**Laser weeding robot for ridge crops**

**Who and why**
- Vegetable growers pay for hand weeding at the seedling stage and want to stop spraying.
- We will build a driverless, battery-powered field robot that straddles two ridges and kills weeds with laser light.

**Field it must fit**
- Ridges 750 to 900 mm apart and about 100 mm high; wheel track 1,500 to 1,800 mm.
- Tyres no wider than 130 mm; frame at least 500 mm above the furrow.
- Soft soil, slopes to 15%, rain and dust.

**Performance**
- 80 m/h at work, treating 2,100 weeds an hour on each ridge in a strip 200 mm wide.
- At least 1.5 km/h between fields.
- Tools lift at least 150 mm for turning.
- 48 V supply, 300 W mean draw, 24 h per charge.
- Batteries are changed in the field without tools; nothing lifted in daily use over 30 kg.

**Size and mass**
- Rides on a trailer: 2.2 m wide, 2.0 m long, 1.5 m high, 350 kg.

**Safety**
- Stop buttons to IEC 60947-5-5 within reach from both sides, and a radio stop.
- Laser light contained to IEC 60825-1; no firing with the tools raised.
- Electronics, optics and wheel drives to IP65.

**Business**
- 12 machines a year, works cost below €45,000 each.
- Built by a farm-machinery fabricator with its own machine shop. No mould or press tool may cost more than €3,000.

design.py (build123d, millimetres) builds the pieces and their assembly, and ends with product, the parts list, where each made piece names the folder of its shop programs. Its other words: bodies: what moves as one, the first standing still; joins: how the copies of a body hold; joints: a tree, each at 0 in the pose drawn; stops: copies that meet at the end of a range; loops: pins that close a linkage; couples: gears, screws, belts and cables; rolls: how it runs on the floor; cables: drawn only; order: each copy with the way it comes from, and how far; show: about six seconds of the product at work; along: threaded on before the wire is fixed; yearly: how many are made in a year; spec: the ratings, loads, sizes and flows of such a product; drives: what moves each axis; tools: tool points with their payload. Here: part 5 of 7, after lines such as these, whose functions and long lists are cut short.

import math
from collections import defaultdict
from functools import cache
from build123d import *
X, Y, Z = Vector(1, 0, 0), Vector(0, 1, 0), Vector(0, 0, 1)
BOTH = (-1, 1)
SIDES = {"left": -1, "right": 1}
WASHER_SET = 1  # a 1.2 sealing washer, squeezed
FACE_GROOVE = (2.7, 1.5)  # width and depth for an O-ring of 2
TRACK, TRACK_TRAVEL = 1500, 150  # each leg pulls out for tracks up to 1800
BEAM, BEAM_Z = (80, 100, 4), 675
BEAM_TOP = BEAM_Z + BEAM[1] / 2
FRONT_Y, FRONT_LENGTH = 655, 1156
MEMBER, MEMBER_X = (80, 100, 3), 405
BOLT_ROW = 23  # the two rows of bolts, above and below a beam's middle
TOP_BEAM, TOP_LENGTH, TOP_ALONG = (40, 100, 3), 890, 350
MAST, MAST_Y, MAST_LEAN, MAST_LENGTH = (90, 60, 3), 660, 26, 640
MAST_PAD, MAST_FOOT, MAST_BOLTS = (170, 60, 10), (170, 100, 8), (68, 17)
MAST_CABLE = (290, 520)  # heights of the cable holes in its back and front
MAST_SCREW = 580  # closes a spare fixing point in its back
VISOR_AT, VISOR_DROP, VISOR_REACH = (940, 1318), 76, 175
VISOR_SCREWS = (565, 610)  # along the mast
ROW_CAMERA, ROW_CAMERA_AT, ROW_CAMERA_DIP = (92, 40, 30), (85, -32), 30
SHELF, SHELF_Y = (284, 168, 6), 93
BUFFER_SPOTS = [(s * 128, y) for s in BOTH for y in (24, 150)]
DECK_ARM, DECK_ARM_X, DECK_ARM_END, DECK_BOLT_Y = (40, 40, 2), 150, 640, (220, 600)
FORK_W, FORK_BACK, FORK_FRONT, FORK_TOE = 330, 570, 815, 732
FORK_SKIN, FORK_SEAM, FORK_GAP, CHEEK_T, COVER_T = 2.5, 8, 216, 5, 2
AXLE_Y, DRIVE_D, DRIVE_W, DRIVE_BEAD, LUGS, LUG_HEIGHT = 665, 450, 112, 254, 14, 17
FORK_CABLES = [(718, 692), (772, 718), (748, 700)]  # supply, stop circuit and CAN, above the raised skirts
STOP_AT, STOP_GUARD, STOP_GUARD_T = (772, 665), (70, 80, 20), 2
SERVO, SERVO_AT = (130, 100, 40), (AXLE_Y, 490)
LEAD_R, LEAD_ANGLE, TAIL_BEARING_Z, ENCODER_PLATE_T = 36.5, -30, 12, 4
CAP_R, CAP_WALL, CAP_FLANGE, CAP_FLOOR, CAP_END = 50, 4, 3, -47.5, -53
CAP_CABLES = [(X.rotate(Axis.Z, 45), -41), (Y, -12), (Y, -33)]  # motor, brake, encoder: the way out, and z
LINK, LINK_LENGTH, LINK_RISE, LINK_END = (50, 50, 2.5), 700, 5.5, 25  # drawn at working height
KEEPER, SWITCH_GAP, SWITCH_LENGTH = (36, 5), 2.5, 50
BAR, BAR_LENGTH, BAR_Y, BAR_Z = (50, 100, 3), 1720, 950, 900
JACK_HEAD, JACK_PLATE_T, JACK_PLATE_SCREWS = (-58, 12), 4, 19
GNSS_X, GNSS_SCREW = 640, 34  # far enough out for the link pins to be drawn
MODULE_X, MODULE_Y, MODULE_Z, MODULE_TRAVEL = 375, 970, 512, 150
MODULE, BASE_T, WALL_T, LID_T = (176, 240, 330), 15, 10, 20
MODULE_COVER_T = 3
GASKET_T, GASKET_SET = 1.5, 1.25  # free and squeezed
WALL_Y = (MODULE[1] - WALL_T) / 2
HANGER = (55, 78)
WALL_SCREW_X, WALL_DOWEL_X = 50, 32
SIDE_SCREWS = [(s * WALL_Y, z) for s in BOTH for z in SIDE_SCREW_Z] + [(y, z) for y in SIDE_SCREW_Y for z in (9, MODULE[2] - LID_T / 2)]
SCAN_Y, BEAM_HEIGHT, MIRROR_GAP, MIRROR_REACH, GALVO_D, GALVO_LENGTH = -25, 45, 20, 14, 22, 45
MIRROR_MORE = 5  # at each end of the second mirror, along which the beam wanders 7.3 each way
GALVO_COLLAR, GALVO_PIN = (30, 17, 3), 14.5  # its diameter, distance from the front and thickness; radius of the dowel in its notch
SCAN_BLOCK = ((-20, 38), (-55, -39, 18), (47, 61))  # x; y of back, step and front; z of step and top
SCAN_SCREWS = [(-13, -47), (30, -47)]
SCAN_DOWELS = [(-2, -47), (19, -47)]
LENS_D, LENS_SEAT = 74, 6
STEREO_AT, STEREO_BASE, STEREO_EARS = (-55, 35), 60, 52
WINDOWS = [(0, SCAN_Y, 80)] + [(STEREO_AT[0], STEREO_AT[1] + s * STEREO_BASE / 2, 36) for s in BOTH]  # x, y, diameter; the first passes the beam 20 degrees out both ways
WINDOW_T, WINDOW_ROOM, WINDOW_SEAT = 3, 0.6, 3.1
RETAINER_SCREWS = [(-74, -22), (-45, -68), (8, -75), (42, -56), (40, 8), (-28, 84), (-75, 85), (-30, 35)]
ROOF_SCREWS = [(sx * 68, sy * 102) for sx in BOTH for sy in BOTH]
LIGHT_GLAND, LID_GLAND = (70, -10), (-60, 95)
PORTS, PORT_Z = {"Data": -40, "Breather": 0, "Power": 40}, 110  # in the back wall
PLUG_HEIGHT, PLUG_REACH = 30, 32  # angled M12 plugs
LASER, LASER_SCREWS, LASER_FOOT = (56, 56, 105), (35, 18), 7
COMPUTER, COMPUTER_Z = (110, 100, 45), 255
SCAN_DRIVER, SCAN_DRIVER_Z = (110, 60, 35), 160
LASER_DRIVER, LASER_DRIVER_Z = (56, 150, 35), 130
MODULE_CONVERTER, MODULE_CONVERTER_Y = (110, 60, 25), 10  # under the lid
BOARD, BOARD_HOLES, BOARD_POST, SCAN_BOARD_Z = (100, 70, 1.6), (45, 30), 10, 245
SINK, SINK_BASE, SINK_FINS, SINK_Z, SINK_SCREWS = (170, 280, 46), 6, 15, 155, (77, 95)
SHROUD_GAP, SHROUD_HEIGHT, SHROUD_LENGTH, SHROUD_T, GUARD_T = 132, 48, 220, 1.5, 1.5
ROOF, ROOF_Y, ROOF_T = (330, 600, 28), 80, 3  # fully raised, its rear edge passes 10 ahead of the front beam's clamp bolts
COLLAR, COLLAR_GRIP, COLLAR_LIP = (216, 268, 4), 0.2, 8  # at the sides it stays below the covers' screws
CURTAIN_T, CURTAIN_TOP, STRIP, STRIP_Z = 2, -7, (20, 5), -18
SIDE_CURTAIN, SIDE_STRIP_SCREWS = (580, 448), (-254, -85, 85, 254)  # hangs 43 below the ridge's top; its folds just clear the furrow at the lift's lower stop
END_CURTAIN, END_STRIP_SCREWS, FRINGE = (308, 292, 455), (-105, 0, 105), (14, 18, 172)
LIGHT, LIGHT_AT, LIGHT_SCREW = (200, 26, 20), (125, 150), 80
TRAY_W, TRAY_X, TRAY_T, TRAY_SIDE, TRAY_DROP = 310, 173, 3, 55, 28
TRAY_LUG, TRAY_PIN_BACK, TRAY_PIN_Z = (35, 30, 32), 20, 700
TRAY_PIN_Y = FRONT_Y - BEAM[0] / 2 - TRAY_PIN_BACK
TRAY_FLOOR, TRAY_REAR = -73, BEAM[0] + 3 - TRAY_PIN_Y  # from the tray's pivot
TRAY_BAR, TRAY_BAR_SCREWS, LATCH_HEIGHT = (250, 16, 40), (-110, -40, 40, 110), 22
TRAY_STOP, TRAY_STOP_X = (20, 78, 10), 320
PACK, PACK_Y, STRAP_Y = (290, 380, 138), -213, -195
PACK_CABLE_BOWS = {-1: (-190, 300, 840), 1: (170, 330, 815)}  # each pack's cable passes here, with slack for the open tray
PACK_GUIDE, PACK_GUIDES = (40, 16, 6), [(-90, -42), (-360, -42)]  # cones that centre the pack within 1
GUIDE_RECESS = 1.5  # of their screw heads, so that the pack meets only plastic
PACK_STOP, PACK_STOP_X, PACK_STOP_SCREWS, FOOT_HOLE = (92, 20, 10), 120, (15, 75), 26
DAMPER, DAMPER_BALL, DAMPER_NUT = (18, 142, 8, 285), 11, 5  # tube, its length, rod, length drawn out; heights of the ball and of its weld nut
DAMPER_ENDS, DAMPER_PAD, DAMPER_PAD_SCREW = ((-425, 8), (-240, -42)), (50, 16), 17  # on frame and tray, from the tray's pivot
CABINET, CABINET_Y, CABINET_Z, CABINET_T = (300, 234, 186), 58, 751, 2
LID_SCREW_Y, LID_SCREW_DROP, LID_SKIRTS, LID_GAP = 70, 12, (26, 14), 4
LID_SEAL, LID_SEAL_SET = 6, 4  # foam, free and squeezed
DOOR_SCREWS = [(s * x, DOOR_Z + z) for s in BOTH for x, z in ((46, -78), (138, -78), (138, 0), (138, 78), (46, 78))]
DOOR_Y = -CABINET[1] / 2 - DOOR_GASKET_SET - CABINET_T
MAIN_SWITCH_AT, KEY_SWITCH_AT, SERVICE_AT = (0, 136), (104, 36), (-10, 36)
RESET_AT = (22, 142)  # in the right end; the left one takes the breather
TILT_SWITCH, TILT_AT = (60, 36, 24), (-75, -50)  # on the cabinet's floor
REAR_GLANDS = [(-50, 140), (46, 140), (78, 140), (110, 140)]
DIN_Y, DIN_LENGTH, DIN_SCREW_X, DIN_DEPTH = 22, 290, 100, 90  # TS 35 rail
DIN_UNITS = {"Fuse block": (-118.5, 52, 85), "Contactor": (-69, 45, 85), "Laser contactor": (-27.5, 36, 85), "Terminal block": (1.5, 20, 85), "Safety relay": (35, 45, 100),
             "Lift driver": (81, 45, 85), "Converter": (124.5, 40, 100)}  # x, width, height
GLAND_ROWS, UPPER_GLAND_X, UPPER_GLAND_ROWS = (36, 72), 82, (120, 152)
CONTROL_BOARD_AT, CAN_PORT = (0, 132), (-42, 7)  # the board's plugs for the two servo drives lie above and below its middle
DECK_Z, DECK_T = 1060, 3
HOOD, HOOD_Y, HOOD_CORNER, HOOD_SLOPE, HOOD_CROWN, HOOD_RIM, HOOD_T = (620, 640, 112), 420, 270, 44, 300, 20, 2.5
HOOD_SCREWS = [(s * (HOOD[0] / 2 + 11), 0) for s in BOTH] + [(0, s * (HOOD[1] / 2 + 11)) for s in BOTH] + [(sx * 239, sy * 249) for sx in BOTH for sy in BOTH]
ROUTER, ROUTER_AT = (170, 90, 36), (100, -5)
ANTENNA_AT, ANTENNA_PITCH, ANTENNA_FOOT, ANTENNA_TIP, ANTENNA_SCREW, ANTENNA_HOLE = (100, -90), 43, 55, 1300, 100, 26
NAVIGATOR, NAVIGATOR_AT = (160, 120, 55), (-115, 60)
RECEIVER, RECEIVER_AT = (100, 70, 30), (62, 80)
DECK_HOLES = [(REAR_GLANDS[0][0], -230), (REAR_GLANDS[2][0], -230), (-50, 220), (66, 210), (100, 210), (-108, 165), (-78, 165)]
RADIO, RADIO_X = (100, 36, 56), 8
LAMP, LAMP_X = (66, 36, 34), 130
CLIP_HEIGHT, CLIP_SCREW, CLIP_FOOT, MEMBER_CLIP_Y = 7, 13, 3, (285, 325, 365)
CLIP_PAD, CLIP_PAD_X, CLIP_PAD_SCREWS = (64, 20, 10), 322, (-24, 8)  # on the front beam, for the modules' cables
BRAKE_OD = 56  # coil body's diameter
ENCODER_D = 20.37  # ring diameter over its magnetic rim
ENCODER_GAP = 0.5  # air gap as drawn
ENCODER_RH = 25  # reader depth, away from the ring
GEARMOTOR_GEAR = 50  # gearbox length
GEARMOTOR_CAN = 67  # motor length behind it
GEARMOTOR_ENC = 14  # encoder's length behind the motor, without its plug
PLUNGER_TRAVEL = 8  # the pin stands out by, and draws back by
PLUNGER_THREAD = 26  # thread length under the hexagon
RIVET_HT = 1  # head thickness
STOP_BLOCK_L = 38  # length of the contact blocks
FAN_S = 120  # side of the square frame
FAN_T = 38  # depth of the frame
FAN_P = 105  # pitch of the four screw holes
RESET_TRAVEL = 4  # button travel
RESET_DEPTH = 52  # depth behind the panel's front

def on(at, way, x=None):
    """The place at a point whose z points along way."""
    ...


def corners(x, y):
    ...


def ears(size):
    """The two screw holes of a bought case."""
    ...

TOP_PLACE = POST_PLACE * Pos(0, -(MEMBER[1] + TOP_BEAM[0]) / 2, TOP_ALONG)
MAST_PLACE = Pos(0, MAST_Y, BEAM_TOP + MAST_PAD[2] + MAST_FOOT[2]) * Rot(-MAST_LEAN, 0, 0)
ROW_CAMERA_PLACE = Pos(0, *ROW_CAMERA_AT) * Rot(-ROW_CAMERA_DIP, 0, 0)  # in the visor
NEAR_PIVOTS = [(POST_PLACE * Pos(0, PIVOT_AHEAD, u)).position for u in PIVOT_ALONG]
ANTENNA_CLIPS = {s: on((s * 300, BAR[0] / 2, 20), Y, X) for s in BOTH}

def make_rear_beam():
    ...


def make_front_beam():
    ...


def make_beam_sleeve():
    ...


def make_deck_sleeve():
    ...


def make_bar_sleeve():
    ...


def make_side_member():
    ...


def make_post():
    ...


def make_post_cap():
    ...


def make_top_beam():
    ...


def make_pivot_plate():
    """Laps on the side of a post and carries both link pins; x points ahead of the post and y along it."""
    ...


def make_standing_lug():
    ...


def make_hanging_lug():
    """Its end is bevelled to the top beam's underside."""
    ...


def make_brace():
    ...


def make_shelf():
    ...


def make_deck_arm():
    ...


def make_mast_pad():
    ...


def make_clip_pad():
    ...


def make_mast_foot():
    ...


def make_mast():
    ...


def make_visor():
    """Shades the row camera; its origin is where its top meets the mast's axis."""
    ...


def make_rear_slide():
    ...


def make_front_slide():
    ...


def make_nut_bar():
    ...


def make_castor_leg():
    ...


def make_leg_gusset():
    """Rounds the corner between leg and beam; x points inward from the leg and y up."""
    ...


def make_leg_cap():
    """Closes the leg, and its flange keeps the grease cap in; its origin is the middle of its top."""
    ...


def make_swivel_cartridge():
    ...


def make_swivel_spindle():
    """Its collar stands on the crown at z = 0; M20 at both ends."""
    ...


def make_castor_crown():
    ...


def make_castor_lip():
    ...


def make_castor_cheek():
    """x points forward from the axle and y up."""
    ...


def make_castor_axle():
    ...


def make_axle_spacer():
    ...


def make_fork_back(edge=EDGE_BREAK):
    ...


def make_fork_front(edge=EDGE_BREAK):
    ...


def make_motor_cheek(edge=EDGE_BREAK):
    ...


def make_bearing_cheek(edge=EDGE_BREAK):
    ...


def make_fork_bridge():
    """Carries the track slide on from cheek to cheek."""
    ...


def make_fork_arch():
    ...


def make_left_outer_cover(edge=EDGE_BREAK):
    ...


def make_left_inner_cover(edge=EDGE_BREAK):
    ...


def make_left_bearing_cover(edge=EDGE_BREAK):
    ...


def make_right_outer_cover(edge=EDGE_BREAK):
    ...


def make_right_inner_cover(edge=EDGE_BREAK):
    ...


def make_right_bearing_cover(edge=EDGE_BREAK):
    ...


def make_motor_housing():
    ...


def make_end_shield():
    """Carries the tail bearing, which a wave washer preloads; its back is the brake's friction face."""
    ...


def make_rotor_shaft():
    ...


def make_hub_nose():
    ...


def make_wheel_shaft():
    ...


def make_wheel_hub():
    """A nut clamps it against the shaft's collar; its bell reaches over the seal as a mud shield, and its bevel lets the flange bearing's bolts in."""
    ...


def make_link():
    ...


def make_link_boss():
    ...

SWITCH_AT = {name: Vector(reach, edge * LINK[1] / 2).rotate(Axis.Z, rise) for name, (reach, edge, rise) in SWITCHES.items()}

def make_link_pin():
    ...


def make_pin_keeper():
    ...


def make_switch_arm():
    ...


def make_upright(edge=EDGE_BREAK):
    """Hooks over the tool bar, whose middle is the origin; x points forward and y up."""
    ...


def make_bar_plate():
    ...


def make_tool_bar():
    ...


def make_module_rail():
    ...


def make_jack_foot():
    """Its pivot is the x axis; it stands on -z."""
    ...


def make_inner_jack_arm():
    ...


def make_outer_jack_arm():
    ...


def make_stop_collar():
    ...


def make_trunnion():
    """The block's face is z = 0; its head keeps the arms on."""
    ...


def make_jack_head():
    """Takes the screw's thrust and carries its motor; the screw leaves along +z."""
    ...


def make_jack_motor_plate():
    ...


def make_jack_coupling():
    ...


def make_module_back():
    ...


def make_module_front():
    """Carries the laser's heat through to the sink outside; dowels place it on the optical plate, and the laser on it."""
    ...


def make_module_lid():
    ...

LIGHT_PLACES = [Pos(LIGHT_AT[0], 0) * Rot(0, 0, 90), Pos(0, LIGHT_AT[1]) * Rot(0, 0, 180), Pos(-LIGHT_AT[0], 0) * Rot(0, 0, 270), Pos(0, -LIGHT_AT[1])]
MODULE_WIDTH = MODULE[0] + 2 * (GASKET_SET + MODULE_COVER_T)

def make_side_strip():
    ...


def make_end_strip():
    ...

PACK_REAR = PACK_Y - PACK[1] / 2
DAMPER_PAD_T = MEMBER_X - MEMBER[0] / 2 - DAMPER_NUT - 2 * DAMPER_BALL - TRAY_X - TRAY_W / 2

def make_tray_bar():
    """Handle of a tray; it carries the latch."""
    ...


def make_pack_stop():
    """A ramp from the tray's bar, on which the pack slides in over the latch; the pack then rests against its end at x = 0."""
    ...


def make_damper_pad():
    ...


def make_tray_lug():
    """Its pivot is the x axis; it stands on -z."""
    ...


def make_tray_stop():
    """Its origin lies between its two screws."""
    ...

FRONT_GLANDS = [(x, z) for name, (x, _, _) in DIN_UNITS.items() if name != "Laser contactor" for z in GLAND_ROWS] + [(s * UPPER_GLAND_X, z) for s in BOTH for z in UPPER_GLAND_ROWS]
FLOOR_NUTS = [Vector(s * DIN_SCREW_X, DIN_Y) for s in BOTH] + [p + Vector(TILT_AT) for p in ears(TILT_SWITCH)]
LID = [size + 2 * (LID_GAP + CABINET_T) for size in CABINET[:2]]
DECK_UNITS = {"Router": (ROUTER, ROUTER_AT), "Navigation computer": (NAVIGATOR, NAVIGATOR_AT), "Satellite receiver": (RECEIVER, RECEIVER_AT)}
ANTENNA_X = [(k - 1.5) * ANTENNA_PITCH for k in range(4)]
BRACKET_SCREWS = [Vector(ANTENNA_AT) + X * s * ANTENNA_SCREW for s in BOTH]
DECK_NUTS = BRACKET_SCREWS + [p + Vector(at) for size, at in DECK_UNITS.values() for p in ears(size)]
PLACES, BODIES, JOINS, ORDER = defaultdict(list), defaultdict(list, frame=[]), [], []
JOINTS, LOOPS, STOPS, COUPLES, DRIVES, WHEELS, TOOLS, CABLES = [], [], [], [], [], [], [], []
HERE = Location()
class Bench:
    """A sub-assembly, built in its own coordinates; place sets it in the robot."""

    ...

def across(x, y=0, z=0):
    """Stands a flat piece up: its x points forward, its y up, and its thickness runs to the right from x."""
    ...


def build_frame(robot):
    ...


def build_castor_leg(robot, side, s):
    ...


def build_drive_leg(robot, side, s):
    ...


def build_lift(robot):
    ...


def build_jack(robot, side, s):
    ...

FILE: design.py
def build_module(robot, side, s, rail):
    name = f"{side} module"
    module = robot.aside(name, name, Pos(s * MODULE_X, MODULE_Y, MODULE_Z))
    inside = WALL_Y - WALL_T / 2
    base = module.put("Optical plate")
    module.put("Scan lens", Pos(0, SCAN_Y, BASE_T - LENS_SEAT), Z, glue=[base])
    module.fasten("Dowel 3x10", Z, *[(x, y + SCAN_Y, BASE_T - 5) for x, y in SCAN_DOWELS], press=[base])
    mount = module.put("Scanner block", Pos(0, SCAN_Y, BASE_T), Z)
    module.fasten("Countersunk screw M4x25", -Z, *[(x, y + SCAN_Y) for x, y in SCAN_SCREWS])
    xs, (back, step, _), heights = SCAN_BLOCK
    module.fasten("Dowel 3x10", Y, (GALVO_PIN, SCAN_Y + step - 7, BEAM_HEIGHT), press=[mount])
    module.fasten("Dowel 3x10", Z, (MIRROR_GAP - GALVO_PIN, SCAN_Y, BASE_T + heights[1] - 7), press=[mount])
    mirrors = (("second", "Long scan mirror", MIRROR_MORE, Vector(0, SCAN_Y, BEAM_HEIGHT), -Y, X - Z, Y, -X, (0, SCAN_Y + (back + step) / 2, BEAM_HEIGHT)),
               ("first", "Scan mirror", 0, Vector(MIRROR_GAP, SCAN_Y, BEAM_HEIGHT), Z, Y - X, Z, X, (MIRROR_GAP, SCAN_Y, BASE_T + sum(heights) / 2)))
    for which, piece, more, at, axis, facing, entry, way, grip in mirrors:
        body = f"{side} {which} mirror"
        parts = module.unit(["Galvanometer", (piece, body)], on(at + axis * more, axis, facing), entry, 80)
        module.fasten("Set screw M4x6", way, Vector(grip) + way * (GALVO_D / 2 + 5.98))
        module.joint(body, "hinge", name, body, at, axis, range=[-10, 10])
        DRIVES.append({"joint": body, "by": parts, "rated": 0.02, "peak": 0.06, "speed": 2000, "brake": False})
    for x, y, d in WINDOWS:
        module.put(f"O-ring {d - 8}x2", Pos(x, y, WINDOW_SEAT + FACE_GROOVE[1] - 1), -Z)
        module.put(f"Window {d}", Pos(x, y, 0), -Z)
    module.put("Window gasket", Pos(0, 0, -1), -Z)
    module.put("Window retainer", Pos(0, 0, -3), -Z)
    module.fasten("Button screw M4x10", -Z, *[(x, y, -3) for x, y in RETAINER_SCREWS])
    module.put("Stereo camera", Pos(*STEREO_AT, BASE_T), Z)
    module.fasten("Cap screw M4x10", Z, *[(STEREO_AT[0], STEREO_AT[1] + k * STEREO_EARS, BASE_T + 3) for k in BOTH])
    module.glands(Z, None, (*LIGHT_GLAND, BASE_T))

    front = module.aside("front wall")
    walls = [front.put("Module front", Pos(0, WALL_Y, 0), glue=[base])]  # the glue between these plates is flange sealant, and the screws carry them
    front.fasten("Dowel 5x12", -Z, *[(k * WALL_DOWEL_X, WALL_Y, BASE_T + 6) for k in BOTH], press=walls[:1])
    front.fasten("Dowel 5x12", -Y, *[(MIRROR_GAP + k * LASER_SCREWS[0], inside + 5.5, BEAM_HEIGHT) for k in BOTH], press=walls[:1])
    front.put("Laser", on((MIRROR_GAP, inside, BEAM_HEIGHT), -Y, X), -Y)
    front.fasten("Cap screw M4x12", -Y, *[(MIRROR_GAP + x, inside - LASER_FOOT, BEAM_HEIGHT + z) for x, z in corners(*LASER_SCREWS)])
    front.case("Laser driver", LASER_DRIVER, on((0, inside, LASER_DRIVER_Z), -Y, Z))
    posts = [Vector(x, inside, SCAN_BOARD_Z + z) for x, z in corners(*BOARD_HOLES)]
    front.fasten("Board post", -Y, *posts)
    front.put("Scanner board", on((0, inside - BOARD_POST, SCAN_BOARD_Z), -Y, X), -Y)
    front.fasten("Button screw M3x6", -Y, *[p - Y * (BOARD_POST + BOARD[2]) for p in posts])
    sink = Vector(0, MODULE[1] / 2, SINK_Z)
    front.put("Heat sink", Pos(sink), Y)  # on thermal paste, as the laser is
    blower = front.aside("fan", place=Pos(sink + Y * SINK_BASE))
    shroud = blower.put("Fan shroud")
    spots = [Vector(x, SHROUD_HEIGHT, z) for x, z in corners(FAN_P / 2, FAN_P / 2)]
    blower.fasten("Clinch nut M4", -Y, *spots, press=[shroud])
    blower.unit(["Fan frame", "Fan rotor"], on((0, SHROUD_HEIGHT + SHROUD_T, 0), Y, X), Y)
    blower.put("Fan guard", on((0, SHROUD_HEIGHT + SHROUD_T + FAN_T, 0), Y, X), Y)
    blower.fasten("Cap screw M4x45", Y, *[p + Y * (SHROUD_T + FAN_T + GUARD_T) for p in spots])
    front.take(blower, Y)
    front.fasten("Cap screw M4x12", Y, *[sink + Vector(x, SINK_BASE + SHROUD_T, z) for x, z in corners(*SINK_SCREWS)])
    module.take(front, path=[Z * 8, Y * 130])
    rear = module.aside("back wall")
    walls.append(rear.put("Module back", Pos(0, -WALL_Y, 0), glue=[base]))
    rear.case("Module computer", COMPUTER, on((0, -inside, COMPUTER_Z), Y, X))
    rear.case("Scanner driver", SCAN_DRIVER, on((0, -inside, SCAN_DRIVER_Z), Y, X))
    for port, x in PORTS.items():
        seat = on((x, -MODULE[1] / 2 - WASHER_SET, PORT_Z), -Y, X)
        rear.fasten("Gland seal", -Y, (x, -MODULE[1] / 2, PORT_Z))
        for piece in ["Module breather"] if port == "Breather" else [f"{port} socket", f"{port} plug"]:
            rear.put(piece, seat, -Y, 20)
    module.take(rear, -Y)
    module.fasten("Countersunk screw M4x25", -Z, *corners(WALL_SCREW_X, WALL_Y))
    top = module.aside("lid", place=Pos(0, 0, MODULE[2] - LID_T))
    lid = top.put("Module lid", glue=walls)
    top.case("Module converter", MODULE_CONVERTER, on((0, MODULE_CONVERTER_Y, 0), -Z, X), "Cap screw M4x10")
    module.take(top, Z)
    module.fasten("Countersunk screw M4x30", Z, *[(x, y, MODULE[2]) for x, y in corners(WALL_SCREW_X, WALL_Y)])
    module.glands(Z, None, (*LID_GLAND, MODULE[2]))
    for k in BOTH:
        module.put("Module gasket", across(k * (MODULE[0] + GASKET_T) / 2 - GASKET_T / 2), X * k)
        module.put("Module cover", across(k * (MODULE_WIDTH - MODULE_COVER_T) / 2 - MODULE_COVER_T / 2), X * k)
        module.fasten("Button screw M4x12", X * k, *[(k * MODULE_WIDTH / 2, y, z) for y, z in SIDE_SCREWS])

    skirt = module.aside("skirt")
    roof = skirt.put("Skirt roof", Pos(0, ROOF_Y, 0))
    collar = skirt.put("Roof collar", HERE, Z, glue=[roof])
    for k in BOTH:
        skirt.put("Collar lip", Pos(0, k * (COLLAR[1] + MODULE[1]) / 4, COLLAR[2]), Z, glue=[collar])
    for place in LIGHT_PLACES:
        skirt.put("Light bar", Pos(0, 0, -ROOF_T) * place, -Z)
        skirt.fasten("Button screw M4x10", Z, *[(place * Pos(k * LIGHT_SCREW, 0)).position for k in BOTH])
    for kind, out, reach, screws in (("Side", X, ROOF[0], SIDE_STRIP_SCREWS), ("Side", -X, ROOF[0], SIDE_STRIP_SCREWS), ("End", Y, ROOF[1], END_STRIP_SCREWS), ("End", -Y, ROOF[1], END_STRIP_SCREWS)):
        flange = on(Vector(0, ROOF_Y, STRIP_Z) + out * reach / 2, out, Z.cross(out))
        skirt.put(f"{kind} curtain", flange * Pos(0, 0, -ROOF_T - CURTAIN_T), -Z, 30)
        skirt.put(f"{kind} strip", flange * Pos(0, 0, -ROOF_T - CURTAIN_T - STRIP[1]), -out, 10)
        skirt.fasten("Button screw M5x10", out, *[(flange * Pos(x, 0)).position for x in screws])
    module.take(skirt, -Z)
    module.fasten("Button screw M5x12", -Z, *[(x, y, -ROOF_T) for x, y in ROOF_SCREWS])

    robot.take(module, path=[Z * -35, Y * 700])
    spots = [Vector(s * MODULE_X + x, BAR_Y + y, BAR_Z - BAR[1] / 2) for x, y in corners(*HANGER)]
    robot.fasten("Washer M8", Z, *spots, body=name)
    bolts = robot.fasten("Hex bolt M8x20", Z, *[p + Z * 1.6 for p in spots], body=name)
    robot.joint(f"{side} row setting", "slide", "tool bar", name, spots[0], X, range=[-MODULE_TRAVEL, MODULE_TRAVEL], holds_by=[lid, rail], after={f"{side} front track": TRACK_TRAVEL})  # the outer settings need a wider track
    STOPS.extend({"joint": f"{side} row setting", "at": k * MODULE_TRAVEL, "between": [bolt, rail]} for k, bolt in zip(BOTH, (bolts[0], bolts[-1])))
    TOOLS.append({"on": base, "at": module.point((0, SCAN_Y, 0)), "payload_kg": 0})  # it works by light and carries nothing
    return module


def build_cabinet(robot):
    box = robot.aside("cabinet", place=Pos(0, CABINET_Y, CABINET_Z))
    half, t = CABINET[1] / 2, CABINET_T
    body = box.put("Cabinet body")
    ends = [box.put("Cabinet end", across(k * (CABINET[0] - t) / 2 - t / 2), X * k, weld=[body]) for k in BOTH]  # TIG, all round
    for k, end in zip(BOTH, ends):
        box.fasten("Blind nut M4", X * -k, *[(k * (CABINET[0] / 2 - t), j * LID_SCREW_Y, CABINET[2] - LID_SCREW_DROP) for j in BOTH], press=[end])
    box.fasten("Blind nut M4", -Z, *FLOOR_NUTS, press=[body])
    box.fasten("Blind nut M4", Y, *[(x, t - half, z) for x, z in DOOR_SCREWS], press=[body])
    rail = box.put("DIN rail", Pos(0, DIN_Y, t), Z, 200)
    box.fasten("Button screw M4x8", Z, *[(k * DIN_SCREW_X, DIN_Y, t + 1) for k in BOTH])
    box.case("Tilt switch", TILT_SWITCH, Pos(*TILT_AT, t), "Cap screw M4x10")
    box.glands(Y, t, *[(x, half, z) for x, z in FRONT_GLANDS])
    posts = [Vector(CONTROL_BOARD_AT[0] + x, half - t, CONTROL_BOARD_AT[1] + z) for x, z in corners(*BOARD_HOLES)]
    box.fasten("Blind nut M3", Y, *[p + Y * t for p in posts], press=[body])
    box.fasten("Board post", -Y, *posts)
    box.put("Control board", on((CONTROL_BOARD_AT[0], half - t - BOARD_POST, CONTROL_BOARD_AT[1]), -Y, X), -Y, 20)
    box.fasten("Button screw M3x6", -Y, *[p - Y * (BOARD_POST + BOARD[2]) for p in posts], travel=40)
    for x, y in BUFFER_SPOTS:
        robot.unit(["Buffer stud", "Buffer rubber", "Buffer nut"], Pos(x, y, BEAM_TOP + SHELF[2]), Z, 25)
    for name, (x, _, _) in DIN_UNITS.items():
        box.put(name, Pos(x, DIN_Y, t), Z, 200, snap=[rail])
    vent, reset = [on((k * CABINET[0] / 2, *RESET_AT), X * k, Y) for k in BOTH]
    box.put("Main switch seal", vent, -X, 25)
    box.put("Cabinet breather", vent * Pos(0, 0, WASHER_SET), -X, 25)
    box.put("Breather nut", vent * Pos(0, 0, -t - 5), X, 25)
    box.put("Main switch seal", reset, X, 25)
    barrel, button = box.unit(["Reset barrel", ("Reset button", "reset")], reset * Pos(0, 0, WASHER_SET), X)
    box.joint("reset", "slide", "frame", "reset", reset.position, -X, range=[0, RESET_TRAVEL], holds_by=[button, barrel])
    box.put("Reset nut", reset, -X, 25)
    box.put("Reset contacts", reset * Pos(0, 0, WASHER_SET), -X, 25)
    robot.take(box, path=[Z * 5, Y * -260])
    box.steps = robot.steps
    for piece, z in (("Sealing washer M6", t), ("Button screw M6x8", t + 1.6)):
        box.fasten(piece, Z, *[(x, y - CABINET_Y, z) for x, y in BUFFER_SPOTS], travel=200)
    door = box.aside("door", place=on((0, DOOR_Y, 0), -Y, X))
    door.put("Cabinet door", Pos(0, 0, -t))
    door.glands(Z, t, *REAR_GLANDS)
    door.fasten("Gland seal", Z, SERVICE_AT)
    door.put("Service socket", Pos(*SERVICE_AT, WASHER_SET), Z)
    door.fasten("Gland nut", -Z, (*SERVICE_AT, -t), travel=25)
    key, main = Pos(*KEY_SWITCH_AT) * Rot(0, 0, 90), Pos(*MAIN_SWITCH_AT)
    door.put("Key switch seal", key, Z, 25)
    on_seal = key * Pos(0, 0, WASHER_SET)
    head, lock = door.unit(["Key switch head", ("Key switch lock", "key")], on_seal, Z)
    door.joint("key", "hinge", "frame", "key", key.position, Z, range=[-90, 0], holds_by=[lock, head])
    door.put("Key switch nut", key, -Z, 25)
    door.put("Key switch contacts", on_seal, -Z, 25, snap=[head])
    door.put("Main switch", main * Pos(0, 0, -t), -Z, 25)
    door.put("Main switch seal", main, Z, 25)
    door.put("Main switch nut", main * Pos(0, 0, WASHER_SET), Z, 25)
    door.put("Main switch knob", main * Rot(0, 0, -25), Z, 25)
    box.put("Door gasket", on((0, -half, 0), -Y, X), -Y)
    robot.take(door, -Y, 80)
    box.fasten("Button screw M4x10", -Y, *[(x, DOOR_Y, z) for x, z in DOOR_SCREWS])
    top = box.aside("lid")
    lid = top.put("Cabinet lid", Pos(0, 0, CABINET[2] + LID_SEAL_SET + t) * Rot(180, 0, 0))
    top.put("Lid seal", Pos(0, 0, CABINET[2] + LID_SEAL_SET - LID_SEAL), -Z, glue=[lid])
    for k in BOTH:
        top.fasten("Lid spacer", X * -k, *[(k * (LID[0] / 2 - t), j * LID_SCREW_Y, CABINET[2] - LID_SCREW_DROP) for j in BOTH], glue=[lid])
    robot.take(top, path=[Z * 24, Y * -260])
    for k in BOTH:
        box.fasten("Button screw M4x12", X * k, *[(k * LID[0] / 2, j * LID_SCREW_Y, CABINET[2] - LID_SCREW_DROP) for j in BOTH])
    return box


def build_top(robot):
    mast = robot.aside("mast")
    foot = mast.put("Mast foot", Pos(0, FRONT_Y, BEAM_TOP + MAST_PAD[2]))
    pole = mast.put("Mast", MAST_PLACE, Z, weld=[foot])
    along, ahead = Plane(MAST_PLACE).z_dir, Plane(MAST_PLACE).y_dir
    mast.put("Mast plug", MAST_PLACE * Pos(0, 0, MAST_LENGTH), along, press=[pole])
    for k, height in zip(BOTH, MAST_CABLE):
        mast.fasten("Grommet 3", ahead * k, (MAST_PLACE * Pos(0, k * MAST[1] / 2, height)).position, snap=[pole])
        mast.rivet_nuts(pole, X * k, *[(MAST_PLACE * Pos(k * MAST[0] / 2, 0, u)).position for u in VISOR_SCREWS])
    spot = (MAST_PLACE * Pos(0, -MAST[1] / 2, MAST_SCREW)).position
    mast.rivet_nuts(pole, -ahead, spot)
    mast.fasten("Button screw M4x12", -ahead, spot - ahead * RIVET_HT)
    eye = mast.aside("camera", place=Pos(0, *VISOR_AT))
    eye.put("Visor")
    eye.put("Row camera", ROW_CAMERA_PLACE, -Z, 90)
    for k in BOTH:
        eye.fasten("Button screw M4x8", X * k, *[(ROW_CAMERA_PLACE * Pos(k * (ROW_CAMERA[0] / 2 + 2), j * 10, 0)).position for j in BOTH])
    mast.take(eye, Y, 120)
    for k in BOTH:
        mast.fasten("Button screw M4x16", X * k, *[(MAST_PLACE * Pos(k * (ROW_CAMERA[0] / 2 + 2), 0, u)).position for u in VISOR_SCREWS])
    robot.take(mast, Z)
    robot.fasten("Hex bolt M8x16", Z, *[(x, FRONT_Y + y, BEAM_TOP + MAST_PAD[2] + MAST_FOOT[2]) for x, y in corners(*MAST_BOLTS)])

    deck = robot.aside("deck", place=Pos(0, HOOD_Y, DECK_Z))
    floor = deck.put("Deck", Pos(0, 0, -DECK_T))
    deck.fasten("Clinch nut M5", -Z, *[(x, y, -DECK_T) for x, y in HOOD_SCREWS], press=[floor])
    deck.fasten("Clinch nut M4", -Z, *[p - Z * DECK_T for p in DECK_NUTS], press=[floor])
    deck.fasten("Grommet 3", Z, *DECK_HOLES, snap=[floor])
    for name, (size, at) in DECK_UNITS.items():
        deck.case(name, size, Pos(*at), "Cap screw M4x10")
    rods = deck.aside("antennas", place=Pos(*ANTENNA_AT))
    rods.put("Antenna bracket")
    for piece, x in zip(("Whip antenna", "WLAN antenna", "Mobile antenna", "Mobile antenna"), ANTENNA_X):
        rods.fasten(piece, Z, (x, 0, ANTENNA_FOOT))
        rods.fasten("Antenna nut", -Z, (x, 0, ANTENNA_FOOT - 2))
    deck.take(rods, Z)
    deck.fasten("Cap screw M4x10", Z, *[p + Z * 2 for p in BRACKET_SCREWS])
    robot.take(deck, Z)
    deck.steps = robot.steps
    spots = [Vector(s * DECK_ARM_X, y - HOOD_Y, 0) for s in BOTH for y in DECK_BOLT_Y]
    deck.fasten("Cap screw M6x55", Z, *spots)
    deck.fasten("Deck sleeve", -Z, *[p - Z * (DECK_T + DECK_ARM[2]) for p in spots], travel=55)
    deck.fasten("Lock nut M6", -Z, *[p - Z * (DECK_T + DECK_ARM[1]) for p in spots])
    deck.put("Hood", HERE, Z, 250)
    deck.fasten("Washer M5", Z, *[(x, y, HOOD_T) for x, y in HOOD_SCREWS])
    deck.fasten("Button screw M5x12", Z, *[(x, y, HOOD_T + 1) for x, y in HOOD_SCREWS])
    for piece, size, x in (("Radio stop receiver", RADIO, RADIO_X), ("Warning lamp", LAMP, LAMP_X)):
        seat = TOP_PLACE * Pos(x, 0, TOP_BEAM[1] / 2)
        robot.rivet_nuts("Top beam-1", Plane(seat).z_dir, *[(seat * Pos(p)).position for p in ears(size)])
        robot.case(piece, size, seat * Pos(0, 0, RIVET_HT), "Button screw M4x16")
    return deck


def build_battery_tray(robot, side, s):
    """With its latch drawn the tray sinks on its damper in four seconds, and the pack comes out under the beam to be charged; two hands lift 12 kg to shut it."""
    name, latch = f"{side} battery tray", f"{side} tray latch"
    spots = [Vector(s * TRAY_STOP_X, 0, BEAM_Z + k * BOLT_ROW) for k in BOTH]
    robot.fasten("Beam sleeve", -Y, *[p + Y * (BEAM[0] - BEAM[2]) for p in spots], travel=BEAM[0])
    stop = robot.put("Tray stop", on((s * TRAY_STOP_X, BEAM[0] + TRAY_STOP[2], BEAM_Z), -Y, X), Y, 20)
    robot.fasten("Cap screw M6x90", -Y, *spots)
    pan, floor = robot.aside(name, name, Pos(s * TRAY_X, TRAY_PIN_Y, TRAY_PIN_Z)), TRAY_FLOOR + TRAY_T
    sheet = pan.put("Battery tray")
    pan.put("Tray bar", Pos(0, TRAY_REAR + TRAY_BAR[1] / 2, floor + TRAY_BAR[2] / 2), Z)
    pan.fasten("Button screw M6x12", -Z, *[(x, TRAY_REAR + TRAY_BAR[1] / 2, TRAY_FLOOR) for x in TRAY_BAR_SCREWS])
    for k in BOTH:
        pan.put("Pack stop", across(k * PACK_STOP_X, PACK_REAR, floor), Z)
        pan.fasten("Button screw M5x12", -Z, *[(k * PACK_STOP_X, PACK_REAR - y, TRAY_FLOOR) for y in PACK_STOP_SCREWS])
        for piece, way, inset in (("Pack guide", -k, TRAY_T), ("Countersunk screw M5x16", -k, TRAY_T + PACK_GUIDE[2] - GUIDE_RECESS), ("Lock nut M5", k, 0)):
            pan.fasten(piece, X * way, *[(k * (TRAY_W / 2 - inset), y, z) for y, z in PACK_GUIDES])
    seat = Vector(s * TRAY_W / 2, *DAMPER_ENDS[1])
    upper, lower = [Vector(seat.X + s * (DAMPER_PAD_T + DAMPER_BALL), y, z) for y, z in DAMPER_ENDS]
    damper, cylinder, rod, along = pan.aside("damper"), f"{side} damper", f"{side} damper rod", (lower - upper).normalized()
    damper.step([damper.copy("Damper tube", on(upper, X * -s, along), cylinder), damper.copy("Damper rod", on(lower, X * s, -along), rod),
                 damper.copy("Damper stud", on(upper + X * s * DAMPER_BALL, X * -s), "frame"), damper.copy("Damper stud", on(lower - X * s * DAMPER_BALL, X * s))])
    damper.put("Damper pad", on(seat, X * s, Y), X * -s, 20)
    robot.take(damper, X * -s, 40)
    robot.take(pan, -Z, 220)
    pan.steps = robot.steps
    for k in BOTH:
        pan.trunnion(X * k * (TRAY_X - TRAY_LUG[0] / 2), X * -k, "frame")
    pan.fasten("Button screw M5x12", X * -s, *[seat + Vector(-s * TRAY_T, k * DAMPER_PAD_SCREW) for k in BOTH])
    pack = pan.put("Battery", Pos(0, PACK_Y, floor))
    pan.detour(Z * 8, Y * 12.5, Z * 125)
    pan.put("Lashing strap", Pos(0, STRAP_Y, TRAY_FLOOR), tie=[sheet, pack])  # a cam buckle closes it
    pan.steps[-1]["in_place"] = "tied"
    plunger = pan.aside("plunger", place=on((0, TRAY_REAR - 2 + PLUNGER_THREAD, floor + LATCH_HEIGHT), Y))  # seated on its nut, it ends 1 from the beam
    barrel, pin = plunger.unit(["Plunger body", ("Plunger pin", latch)])
    plunger.fasten("Plunger nut", -Z, (0, 0, 0), travel=36)
    pan.take(plunger, path=[Y * 26.5, Z * -80])
    pan.joint(name, "hinge", "frame", name, (0, 0, 0), X, range=[0, TRAY_DROP], holds_by=[pin, "Rear beam-1"], after={latch: PLUNGER_TRAVEL})
    plunger.joint(latch, "slide", name, latch, (0, 0, 0), Z, range=[0, PLUNGER_TRAVEL], holds_by=[pin, barrel])
    pan.joint(cylinder, "hinge", "frame", cylinder, upper, X)
    pan.joint(rod, "slide", cylinder, rod, lower, along)
    LOOPS.append({"between": [rod, name], "at": pan.point(lower), "axis": X})
    STOPS.extend({"joint": name, "at": at, "between": [sheet, other]} for at, other in ((0, stop), (TRAY_DROP, "Front beam-1")))
    return pan


# ================================================================ Wiring
def from_cabinet(unit, s):
    """The first points of a cable that leaves a unit through its gland in the cabinet's front."""
    x, z = DIN_UNITS[unit][0], CABINET_Z + GLAND_ROWS[s > 0]
    return [(Vector(x, CABINET_Y + DIN_Y + DIN_DEPTH / 2, z), Y), ((x, CABINET_Y + CABINET[1] / 2 + 28, z), Y)]


def upper_gland(k, s):
    """The way out through a gland over the units: left (k = -1) of the control board for CAN, right of it for the laser switches."""
    return [((k * UPPER_GLAND_X, CABINET_Y + CABINET[1] / 2 + y, CABINET_Z + UPPER_GLAND_ROWS[s > 0]), Y) for y in (-24, 28)]


def terminal(unit, k, row):
    x, width, height = DIN_UNITS[unit]
    return Vector(x + k * width / 3.2, DIN_Y + row * 39, CABINET_T + height - 6)


def wire_cabinet(box, robot, deck):
    back, board = DOOR_Y, CABINET[1] / 2 - CABINET_T - BOARD_POST - BOARD[2]
    jumpers = [(("Fuse block", 0, 1), ("Contactor", 0, 1), 6), (("Fuse block", -1, 1), ("Laser contactor", -1, 1), 5), (("Contactor", 1, -1), ("Lift driver", 0, -1), 5),
               (("Laser contactor", -1, -1), ("Terminal block", 1, -1), 5), (("Fuse block", 1, 1), ("Terminal block", -1, 1), 4),
               (("Fuse block", 1, -1), ("Converter", 1, -1), 4), (("Converter", -1, -1), ("Safety relay", 1, -1), 3), (("Safety relay", -1, -1), ("Contactor", 0, -1), 3),
               (("Safety relay", -1, 1), ("Laser contactor", 0, 1), 3), (("Safety relay", 0, 1), ("Lift driver", -1, 1), 3)]
    for a, b, d in jumpers:
        a, b = terminal(*a), terminal(*b)
        way, top, r = X * math.copysign(1, b.X - a.X), max(a.Z, b.Z) + 5 * d, 4 * d
        box.cable(d, (a, Z), ((a.X, a.Y, top - r), Z), (Vector(a.X, a.Y, top) + way * r, way), (Vector(b.X, b.Y, top) - way * r, way), ((b.X, b.Y, top - r), -Z), (b, -Z), finish="red plastic")
    for k, z in ((0, 122), (-1, 128)):  # through the main switch and back
        box.cable(6, ((-23, back + 38, z + 8 * k + 4), -X), (terminal("Fuse block", k, -1), -Z), finish="red plastic")
    inputs = terminal("Safety relay", 0, -1)
    box.cable(3, ((KEY_SWITCH_AT[0] - 20, back + 37 - WASHER_SET, KEY_SWITCH_AT[1] + 10), -X), ((62, back + 45, 70), Z), ((50, back + 72, 118), Y - X * 0.6), (inputs, -Z))
    box.cable(3, ((CABINET[0] / 2 + WASHER_SET - RESET_DEPTH, RESET_AT[0] - 14, RESET_AT[1]), -X), ((inputs.X + 20, inputs.Y + 8, RESET_AT[1] - 6), -X), (inputs, -Z))
    box.cable(3, ((*TILT_AT, CABINET_T + TILT_SWITCH[2]), Z), ((TILT_AT[0] + 40, TILT_AT[1] + 12, 108), X + Z * 0.4), ((inputs.X - 18, inputs.Y - 12, 120), X), (inputs, -Z))
    box.cable(4, ((SERVICE_AT[0], back + 19, SERVICE_AT[1]), Y), ((SERVICE_AT[0], back + 58, 72), Z), ((SERVICE_AT[0], 0, 125), Y), ((SERVICE_AT[0], board, 153), Y))
    box.cable(4, (terminal("Converter", 1, 1), Z), ((80, 56, 135), -X), ((30, board, 111), Y), finish="red plastic")
    box.cable(3, (terminal("Safety relay", 1, 1), Z), ((26, 72, 122), -X), ((-12, 80, 116), Y - X), ((-16, board, 109), Y))
    box.cable(4, (terminal("Lift driver", 1, 1), Z), ((60, 76, 140), -X), ((-12, 72, 134), -X), ((-30, board, 109), Y), finish="grey plastic")
    ends = [((-30, board, 153), -Y), (terminal("Safety relay", 0, -1), Z), ((10, board, 153), -Y), ((30, board, 153), -Y)]
    under, rear, beam = CABINET_Z + CABINET[2] + 22, CABINET_Y + back - 28, robot.aside("top beam", place=TOP_PLACE)
    for (x, z), end, goal in zip(REAR_GLANDS, ends, ("Navigation computer", RADIO, "Router", LAMP)):
        start = [(*end, box), ((x, back + 14, z), -Y, box), ((x, back - 28, z), -Y, box), ((x, rear - 34, under - 34), Z)]
        if goal in DECK_UNITS:
            size, at = DECK_UNITS[goal]
            hole = DECK_HOLES[0][1]
            robot.cable(7, *start, ((x, rear, under), Y), ((x, HOOD_Y + hole - 50, under), Y), ((x, hole, -50), Z, deck), ((x, hole, 2), Z, deck), ((x, hole + 26, 28), Y, deck), ((x, ANTENNA_AT[1] - 20, 10), Y, deck), ((x, at[1] - size[1] / 2, 10), Y, deck))
        else:
            robot.cable(6, *start, ((x, rear, under), Y), ((x, 35, under), Y), ((x, 40, -40), Z, beam), ((x, 40, 40), Z, beam), ((x, goal[1] / 2, TOP_BEAM[1] / 2 + 12), -Y, beam))


def wire_deck(deck, robot, bar):
    edge = NAVIGATOR_AT[0] + NAVIGATOR[0] / 2
    deck.cable(5, ((edge, RECEIVER_AT[1], 15), X), ((RECEIVER_AT[0] - RECEIVER[0] / 2, RECEIVER_AT[1], 15), X))
    deck.cable(5, ((edge, 12, 18), X), ((ROUTER_AT[0] - ROUTER[0] / 2, 12, 18), X))
    for x in ANTENNA_X:
        deck.cable(2.8, ((ANTENNA_AT[0] + x, ANTENNA_AT[1], ANTENNA_FOOT - 10), -Z), ((ROUTER_AT[0] + x, ROUTER_AT[1] - ROUTER[1] / 2 - 8, ROUTER[2] - 12), Y))
    ahead, along = Plane(MAST_PLACE).y_dir, Plane(MAST_PLACE).z_dir
    eye, (low, high), (x, y) = Pos(0, *VISOR_AT) * ROW_CAMERA_PLACE, MAST_CABLE, DECK_HOLES[2]
    inside = [((MAST_PLACE * Pos(0, n, u)).position, way) for n, u, way in ((36, high, -ahead), (24, high, -ahead), (0, high - 24, -along), (0, low + 24, -along), (-24, low, -ahead), (-45, low, -ahead))]
    robot.cable(5, ((eye * Pos(0, 0, -ROW_CAMERA[2] / 2)).position, -Plane(eye).z_dir), *inside, ((x, y, -12), Z, deck), ((x, y, 3), Z, deck), ((x, y - 22, 25), -Y, deck),
                ((x, NAVIGATOR_AT[1] + NAVIGATOR[1] / 2, 25), -Y, deck))
    for s, (x, y) in zip(BOTH, DECK_HOLES[3:5]):
        top, held = BAR[1] / 2, bar.clip(5, "Tool bar-1", ANTENNA_CLIPS[s], X * -s)
        bar.cable(5, ((s * GNSS_X, 17, top + 15), Y), ((s * (GNSS_X - 35), 45, top + 8), X * -s), ((s * 370, 42, top - 8), X * -s), held, (Vector(x + s * 30, held[0].Y, held[0].Z), X * -s),
                  ((x, held[0].Y, top - 2), Z), ((x, 10, top + 20), -Y),
                  ((x, y, -25), Z, deck), ((x, y, 2), Z, deck), ((x, y - 20, 22), -Y, deck), ((x, RECEIVER_AT[1] + RECEIVER[1] / 2, 22), -Y, deck))


def wire_drive_leg(leg, hub, robot, s):
    servo = SERVO_AT[1] - SERVO[0] / 2 - DRIVE_D / 2
    (out, z), (_, brake_z), (_, encoder_z), leads = *CAP_CABLES, X.rotate(Axis.Z, LEAD_ANGLE)
    past = leads * (LEAD_R + 2.5)
    hub.cable(5, (leads * LEAD_R + Z * 8.5, leads - Z * 2), (past - Z * 3, -Z), (past - Z * 24, -Z), ((22, -8, z), Y - X * 0.6), (out * 30 + Z * z, out), (out * (CAP_R + 5) + Z * z, out),
              ((40, servo, -24), Y), finish="orange rubber")
    hub.cable(4.5, ((0, BRAKE_OD / 2 - 1, brake_z + 2.5), Y), ((0, CAP_R - 8, brake_z), Y), ((0, CAP_R + 20, brake_z), Y), ((-20, servo, -20), Y))
    hub.cable(4.5, ((0, ENCODER_D / 2 + ENCODER_GAP + ENCODER_RH + 4, encoder_z), Y), ((0, servo, encoder_z), Y))
    face, run = FORK_GAP / 2 + CHEEK_T, FORK_GAP / 2 + CHEEK_T + 30
    starts = ([((s * run, SERVO_AT[0] + 40, SERVO_AT[1] + SERVO[0] / 2), -Z, leg), ((s * run, FORK_CABLES[0][0], FORK_CABLES[0][1] - 28), -Z, leg)],
              [((s * (FORK_W / 2 - 28), FORK_CABLES[1][0], STOP_AT[1] + STOP_BLOCK_L / 2), -Z, leg)],
              [((s * (run - 8), SERVO_AT[0] + SERVO[1] / 2, SERVO_AT[1] + 40), -Y, leg), ((s * (run - 8), FORK_CABLES[2][0], FORK_CABLES[2][1] - 22), -Z, leg)])
    port = Vector(CONTROL_BOARD_AT[0] + CAN_PORT[0], CABINET_Y + CABINET[1] / 2 - CABINET_T - BOARD_POST - BOARD[2], CABINET_Z + CONTROL_BOARD_AT[1] + s * CAN_PORT[1])
    sources = (from_cabinet("Contactor", s), from_cabinet("Safety relay", s), [(port, -Y), (port + Vector(-20, -32, 2 * s), -X), *upper_gland(-1, s)])
    for k, (source, d, (y, z), start) in enumerate(zip(sources, (8, 5, 5), FORK_CABLES, starts)):
        lane, side = MEMBER_CLIP_Y[k], MEMBER_X + 78 - 12 * k
        held = robot.clip(d, f"Side member-{1 + (s > 0)}", Pos(s * MEMBER_X, lane, BEAM_TOP), X * s)
        robot.cable(d, *source, ((s * 200, lane - 20, 790), X * s), ((s * 335, lane, 776), X * s - Z * 0.6), held, ((s * side, lane + 70, BEAM_TOP + 6), Y), ((s * side, 470, BEAM_TOP + 8), Y),
                    ((s * 560, 640 + 10 * k, BEAM_TOP + (105, 117, 93)[k]), Y + X * -s), ((-s * (FORK_W / 2 + 28), y, z), X * s, leg), ((s * (face + 2), y, z), X * s, leg), *start[::-1])


def feed_module(module, robot, deck, s):
    """Supply and Ethernet are clipped on the front beam, and hang behind the module in a loop that covers lift and row setting."""
    x, y = DECK_HOLES[5 + (s > 0)]
    power = [*from_cabinet("Terminal block", s), ((s * 110, 380, 830), Y + X * s), ((s * 300, 530, 800), Y + X * s * 0.8 - Z * 0.3)]
    data = [((x, NAVIGATOR_AT[1] + NAVIGATOR[1] / 2, 25), Y, deck), ((x, y - 22, 25), Y, deck), ((x, y, 3), -Z, deck), ((x, HOOD_Y + y, 850), -Z), ((s * 220, HOOD_Y + y, 785), X * s)]
    for port, d, screw, run, inset in (("Data", 5, CLIP_PAD_SCREWS[0], data, 14), ("Power", 9, CLIP_PAD_SCREWS[1], power, 0)):
        lane = s * (CLIP_PAD_X + screw + CLIP_SCREW)
        held = robot.clip(d, None, on((lane, FRONT_Y, BEAM_TOP + CLIP_PAD[2]), Z, Y * s), Y)
        plug = Vector(PORTS[port], -MODULE[1] / 2 - WASHER_SET - PLUG_HEIGHT, PORT_Z - PLUG_REACH)
        robot.cable(d, *run, held, ((lane - s * 60, FRONT_Y + 85 - inset, BEAM_TOP + 8), X * -s), ((s * (150 + inset), FRONT_Y + 105 - inset, 665), -Z),
                    (plug + Vector(-s * 45, -12, -42), X * s + Y * 0.3, module), (plug, Z, module))


def wire_module(module):
    inside, (x, y) = WALL_Y - WALL_T / 2, LID_GLAND
    board, driver_top, driver_face = inside - BOARD_POST - BOARD[2], LASER_DRIVER_Z + LASER_DRIVER[0] / 2, inside - LASER_DRIVER[2]
    computer, scanner, converter = COMPUTER[2] - inside, SCAN_DRIVER[2] - inside, MODULE[2] - LID_T - MODULE_CONVERTER[2]
    power, data = [(PORTS[port], 4 - inside, PORT_Z) for port in ("Power", "Data")]
    module.cable(5, (power, Y), ((60, driver_face, LASER_DRIVER_Z - 10), Y), finish="red plastic")
    module.cable(4, (power, Y), ((56, -40, 160), Z), ((45, 0, converter), Z), finish="red plastic")
    module.cable(4, (data, Y), ((-44, -40, 160), Z), ((-44, -40, COMPUTER_Z - 60), Z), ((-44, computer, COMPUTER_Z - 34), -Y))
    module.cable(6, ((MIRROR_GAP, y, driver_top - LASER_DRIVER[0]), -Z), ((MIRROR_GAP, y, BEAM_HEIGHT + LASER[1] / 2), -Z), finish="red plastic")
    module.cable(4, ((60, driver_face + 6, driver_top), Z), ((45, driver_face - 4, SCAN_BOARD_Z), Z - X * 0.4), ((22, board, SCAN_BOARD_Z + 21), Y))
    module.cable(4, ((-35, 30, converter), -Z), ((-35, 30, SCAN_BOARD_Z + 10), -Z), ((-35, board, SCAN_BOARD_Z - 21), Y), finish="red plastic")
    module.cable(4, ((-20, -10, converter), -Z), ((-20, computer, COMPUTER_Z - 20), -Y), finish="red plastic")
    module.cable(4, ((30, -10, converter), -Z), ((30, -10, SCAN_DRIVER_Z + 50), -Z), ((36, scanner, SCAN_DRIVER_Z + 5), -Y), finish="red plastic")
    module.cable(4, ((0, board, SCAN_BOARD_Z + 21), -Y), ((0, computer, COMPUTER_Z + 15), -Y))
    module.cable(4, ((10, board, SCAN_BOARD_Z - 21), -Y), ((0, scanner, SCAN_DRIVER_Z + 14), -Y), finish="grey plastic")
    tail = MIRROR_REACH + GALVO_LENGTH
    module.cable(4, ((MIRROR_GAP, scanner, SCAN_DRIVER_Z - 14), Y), ((MIRROR_GAP, SCAN_Y, BEAM_HEIGHT + tail), -Z), finish="grey plastic")
    end = SCAN_Y - tail - MIRROR_MORE
    module.cable(4, ((0, end - 16, SCAN_DRIVER_Z - SCAN_DRIVER[1] / 2), -Z), ((0, end - 16, BEAM_HEIGHT + 16), -Z), ((0, end, BEAM_HEIGHT), Y), finish="grey plastic")
    module.cable(4, ((*STEREO_AT, BASE_T + 42), Z), ((STEREO_AT[0] - 8, STEREO_AT[1], 170), Z), ((-30, computer, COMPUTER_Z - 5), -Y))
    fan = MODULE[1] / 2 + SINK_BASE + SHROUD_HEIGHT + 14
    module.cable(4, ((-30, board, SCAN_BOARD_Z + 21), -Y), ((-46, board - 28, SCAN_BOARD_Z + 24), -X), ((x, y, MODULE[2] - LID_T - 4), Z), ((x, y, MODULE[2] + 28), Z),
                 ((x, fan - 12, MODULE[2] + 10), -Z), ((-20, fan, SINK_Z + FAN_S / 2), -Z))
    level = -ROOF_T - 15
    module.cable(4, ((32, board, SCAN_BOARD_Z - 21), -Y), ((*LIGHT_GLAND, 90), -Z), ((*LIGHT_GLAND, -ROOF_T), -Z), ((LIGHT_GLAND[0] + 15, LIGHT_GLAND[1], level), X), ((LIGHT_AT[0] - LIGHT[1] / 2, LIGHT_GLAND[1], level), X))
    for a, b in zip(LIGHT_PLACES, LIGHT_PLACES[1:]):
        module.cable(4, ((a * Pos(LIGHT[0] / 2, 0, level)).position, Plane(a).x_dir), ((b * Pos(-LIGHT[0] / 2, 0, level)).position, Plane(b).x_dir))

def wire_robot(robot, cabinet, deck, bar, legs, jacks, modules, trays):
    wire_cabinet(cabinet, robot, deck)
    wire_deck(deck, robot, bar)
    for s, (leg, hub), jack, module, pan in zip(BOTH, legs, jacks, modules, trays):
        robot.cable(9.5, *from_cabinet("Fuse block", s), (PACK_CABLE_BOWS[s], Y), ((0, PACK_Y + 35, TRAY_FLOOR + TRAY_T + PACK[2] + 14), Y, pan), finish="orange rubber")
        plug = JACK_HEAD[0] - JACK_PLATE_T - GEARMOTOR_GEAR - GEARMOTOR_CAN - GEARMOTOR_ENC - 3.5
        robot.cable(6, *from_cabinet("Lift driver", s), ((s * 170, 270, 860), X * s), ((s * 270, 280, 820), X * s - Z * 0.5), ((-s * 30, 0, plug), X * s, jack), ((8.4 - s * 2.5, 0, plug), X * s, jack))
        tails = {name: (NEAR_PIVOTS[0] + Vector(s * (MEMBER_X - LINK[0] / 2 - SWITCH_GAP - SWITCH_LENGTH), at.X, at.Y), X * s) for name, at in SWITCH_AT.items()}
        (start, _), (gland, _) = from_cabinet("Converter", s)  # both limit switches go to the lift driver, by a two-hole seal in the gland beside that one's
        for name, apart in (("bottom", Z * -2.2), ("top", Z * 2.2)):
            robot.cable(4, (start - X * 30 + apart, Y), (start + Y * 38 + apart, Y), (gland + apart, Y), (Vector(start.X + 40 * s, 320, 890) + apart * 2, X * s + Y + Z), tails[name])
        x, _, height = DIN_UNITS["Safety relay"]
        robot.cable(4, ((x + 8 * s, DIN_Y + 10, CABINET_T + height), Z, cabinet), *upper_gland(1, s), ((UPPER_GLAND_X + 50 * s, 370, 915), X * s + Y), tails["laser"])
        wire_drive_leg(leg, hub, robot, s)
        feed_module(module, robot, deck, s)
        wire_module(module)


def build_robot():
    robot = Bench("", "frame")
    build_frame(robot)
    cabinet = build_cabinet(robot)
    for side, s in SIDES.items():
        build_castor_leg(robot, side, s)
    legs = [build_drive_leg(robot, side, s) for side, s in SIDES.items()]
    trays = [build_battery_tray(robot, side, s) for side, s in SIDES.items()]
    jacks = [build_jack(robot, side, s) for side, s in SIDES.items()]
    bar, rails = build_lift(robot)
    modules = [build_module(robot, side, s, rail) for (side, s), rail in zip(SIDES.items(), rails)]
    deck = build_top(robot)
    wire_robot(robot, cabinet, deck, bar, legs, jacks, modules, trays)
    ORDER.extend(robot.steps)


build_robot()

if __name__ == "__main__":
    assembly = Compound(children=[
        *[place * make_rear_beam() for place in PLACES["Rear beam"]],  # Rear beam
        *[place * make_front_beam() for place in PLACES["Front beam"]],  # Front beam
        *[place * make_side_member() for place in PLACES["Side member"]],  # Side member
        *[place * make_post() for place in PLACES["Post"]],  # Post
        *[place * make_post_cap() for place in PLACES["Post cap"]],  # Post cap
        *[place * make_top_beam() for place in PLACES["Top beam"]],  # Top beam
        *[place * make_pivot_plate() for place in PLACES["Pivot plate"]],  # Pivot plate
        *[place * make_standing_lug() for place in PLACES["Standing lug"]],  # Standing lug
        *[place * make_hanging_lug() for place in PLACES["Hanging lug"]],  # Hanging lug
        *[place * make_brace() for place in PLACES["Brace"]],  # Brace
        *[place * make_shelf() for place in PLACES["Shelf"]],  # Shelf
        *[place * make_deck_arm() for place in PLACES["Deck arm"]],  # Deck arm
        *[place * make_mast_pad() for place in PLACES["Mast pad"]],  # Mast pad
        *[place * make_clip_pad() for place in PLACES["Clip pad"]],  # Clip pad
        *[place * make_rear_slide() for place in PLACES["Rear slide"]],  # Rear slide
        *[place * make_front_slide() for place in PLACES["Front slide"]],  # Front slide
        *[place * make_castor_leg() for place in PLACES["Castor leg"]],  # Castor leg
        *[place * make_leg_gusset() for place in PLACES["Leg gusset"]],  # Leg gusset
        *[place * make_leg_cap() for place in PLACES["Leg cap"]],  # Leg cap
        *[place * make_fork_back() for place in PLACES["Fork back"]],  # Fork back
        *[place * make_fork_front() for place in PLACES["Fork front"]],  # Fork front
        *[place * make_motor_cheek() for place in PLACES["Motor cheek"]],  # Motor cheek
        *[place * make_bearing_cheek() for place in PLACES["Bearing cheek"]],  # Bearing cheek
        *[place * make_fork_arch() for place in PLACES["Fork arch"]],  # Fork arch
        *[place * make_fork_bridge() for place in PLACES["Fork bridge"]],  # Fork bridge
        *[place * make_link() for place in PLACES["Link"]],  # Link
        *[place * make_link_boss() for place in PLACES["Link boss"]],  # Link boss
        *[place * make_upright() for place in PLACES["Upright"]],  # Upright
        *[place * make_bar_plate() for place in PLACES["Bar plate"]],  # Bar plate
        *[place * make_jack_foot() for place in PLACES["Jack foot"]],  # Jack foot
        *[place * make_tray_lug() for place in PLACES["Tray lug"]],  # Tray lug
        *[place * make_pin_keeper() for place in PLACES["Pin keeper"]],  # Pin keeper
        *[place * make_switch_arm() for place in PLACES["Switch arm"]],  # Switch arm
        *[place * make_castor_crown() for place in PLACES["Castor crown"]],  # Castor crown
        *[place * make_castor_lip() for place in PLACES["Castor lip"]],  # Castor lip
        *[place * make_castor_cheek() for place in PLACES["Castor cheek"]],  # Castor cheek
        *[place * make_mast_foot() for place in PLACES["Mast foot"]],  # Mast foot
        *[place * make_mast() for place in PLACES["Mast"]],  # Mast
        *[place * make_visor() for place in PLACES["Visor"]],  # Visor
        *[place * make_left_outer_cover() for place in PLACES["Left outer cover"]],  # Left outer cover
        *[place * make_left_inner_cover() for place in PLACES["Left inner cover"]],  # Left inner cover
        *[place * make_right_outer_cover() for place in PLACES["Right outer cover"]],  # Right outer cover
        *[place * make_right_inner_cover() for place in PLACES["Right inner cover"]],  # Right inner cover
        *[place * make_left_bearing_cover() for place in PLACES["Left bearing cover"]],  # Left bearing cover
        *[place * make_right_bearing_cover() for place in PLACES["Right bearing cover"]],  # Right bearing cover
        *[place * make_nut_bar() for place in PLACES["Nut bar"]],  # Nut bar
        *[place * make_tray_stop() for place in PLACES["Tray stop"]],  # Tray stop
        *[place * make_damper_pad() for place in PLACES["Damper pad"]],  # Damper pad
        *[place * make_inner_jack_arm() for place in PLACES["Inner jack arm"]],  # Inner jack arm
        *[place * make_outer_jack_arm() for place in PLACES["Outer jack arm"]],  # Outer jack arm
        *[place * make_swivel_spindle() for place in PLACES["Swivel spindle"]],  # Swivel spindle
        *[place * make_end_shield() for place in PLACES["End shield"]],  # End shield
        *[place * make_rotor_shaft() for place in PLACES["Rotor shaft"]],  # Rotor shaft
        *[place * make_wheel_shaft() for place in PLACES["Wheel shaft"]],  # Wheel shaft
        *[place * make_wheel_hub() for place in PLACES["Wheel hub"]],  # Wheel hub
        *[place * make_jack_coupling() for place in PLACES["Jack coupling"]],  # Jack coupling
        *[place * make_beam_sleeve() for place in PLACES["Beam sleeve"]],  # Beam sleeve
        *[place * make_deck_sleeve() for place in PLACES["Deck sleeve"]],  # Deck sleeve
        *[place * make_bar_sleeve() for place in PLACES["Bar sleeve"]],  # Bar sleeve
        *[place * make_castor_axle() for place in PLACES["Castor axle"]],  # Castor axle
        *[place * make_link_pin() for place in PLACES["Link pin"]],  # Link pin
        *[place * make_trunnion() for place in PLACES["Trunnion"]],  # Trunnion
        *[place * make_stop_collar() for place in PLACES["Stop collar"]],  # Stop collar
        *[place * make_swivel_cartridge() for place in PLACES["Swivel cartridge"]],  # Swivel cartridge
        *[place * make_axle_spacer() for place in PLACES["Axle spacer"]],  # Axle spacer
        *[place * make_motor_housing() for place in PLACES["Motor housing"]],  # Motor housing
        *[place * make_hub_nose() for place in PLACES["Hub nose"]],  # Hub nose
        *[place * make_tool_bar() for place in PLACES["Tool bar"]],  # Tool bar
        *[place * make_module_rail() for place in PLACES["Module rail"]],  # Module rail
        *[place * make_jack_head() for place in PLACES["Jack head"]],  # Jack head
        *[place * make_jack_motor_plate() for place in PLACES["Jack motor plate"]],  # Jack motor plate
        *[place * make_module_back() for place in PLACES["Module back"]],  # Module back
        *[place * make_module_front() for place in PLACES["Module front"]],  # Module front
        *[place * make_module_lid() for place in PLACES["Module lid"]],  # Module lid
        *[place * make_side_strip() for place in PLACES["Side strip"]],  # Side strip
        *[place * make_end_strip() for place in PLACES["End strip"]],  # End strip
        *[place * make_tray_bar() for place in PLACES["Tray bar"]],  # Tray bar
        *[place * make_pack_stop() for place in PLACES["Pack stop"]],  # Pack stop
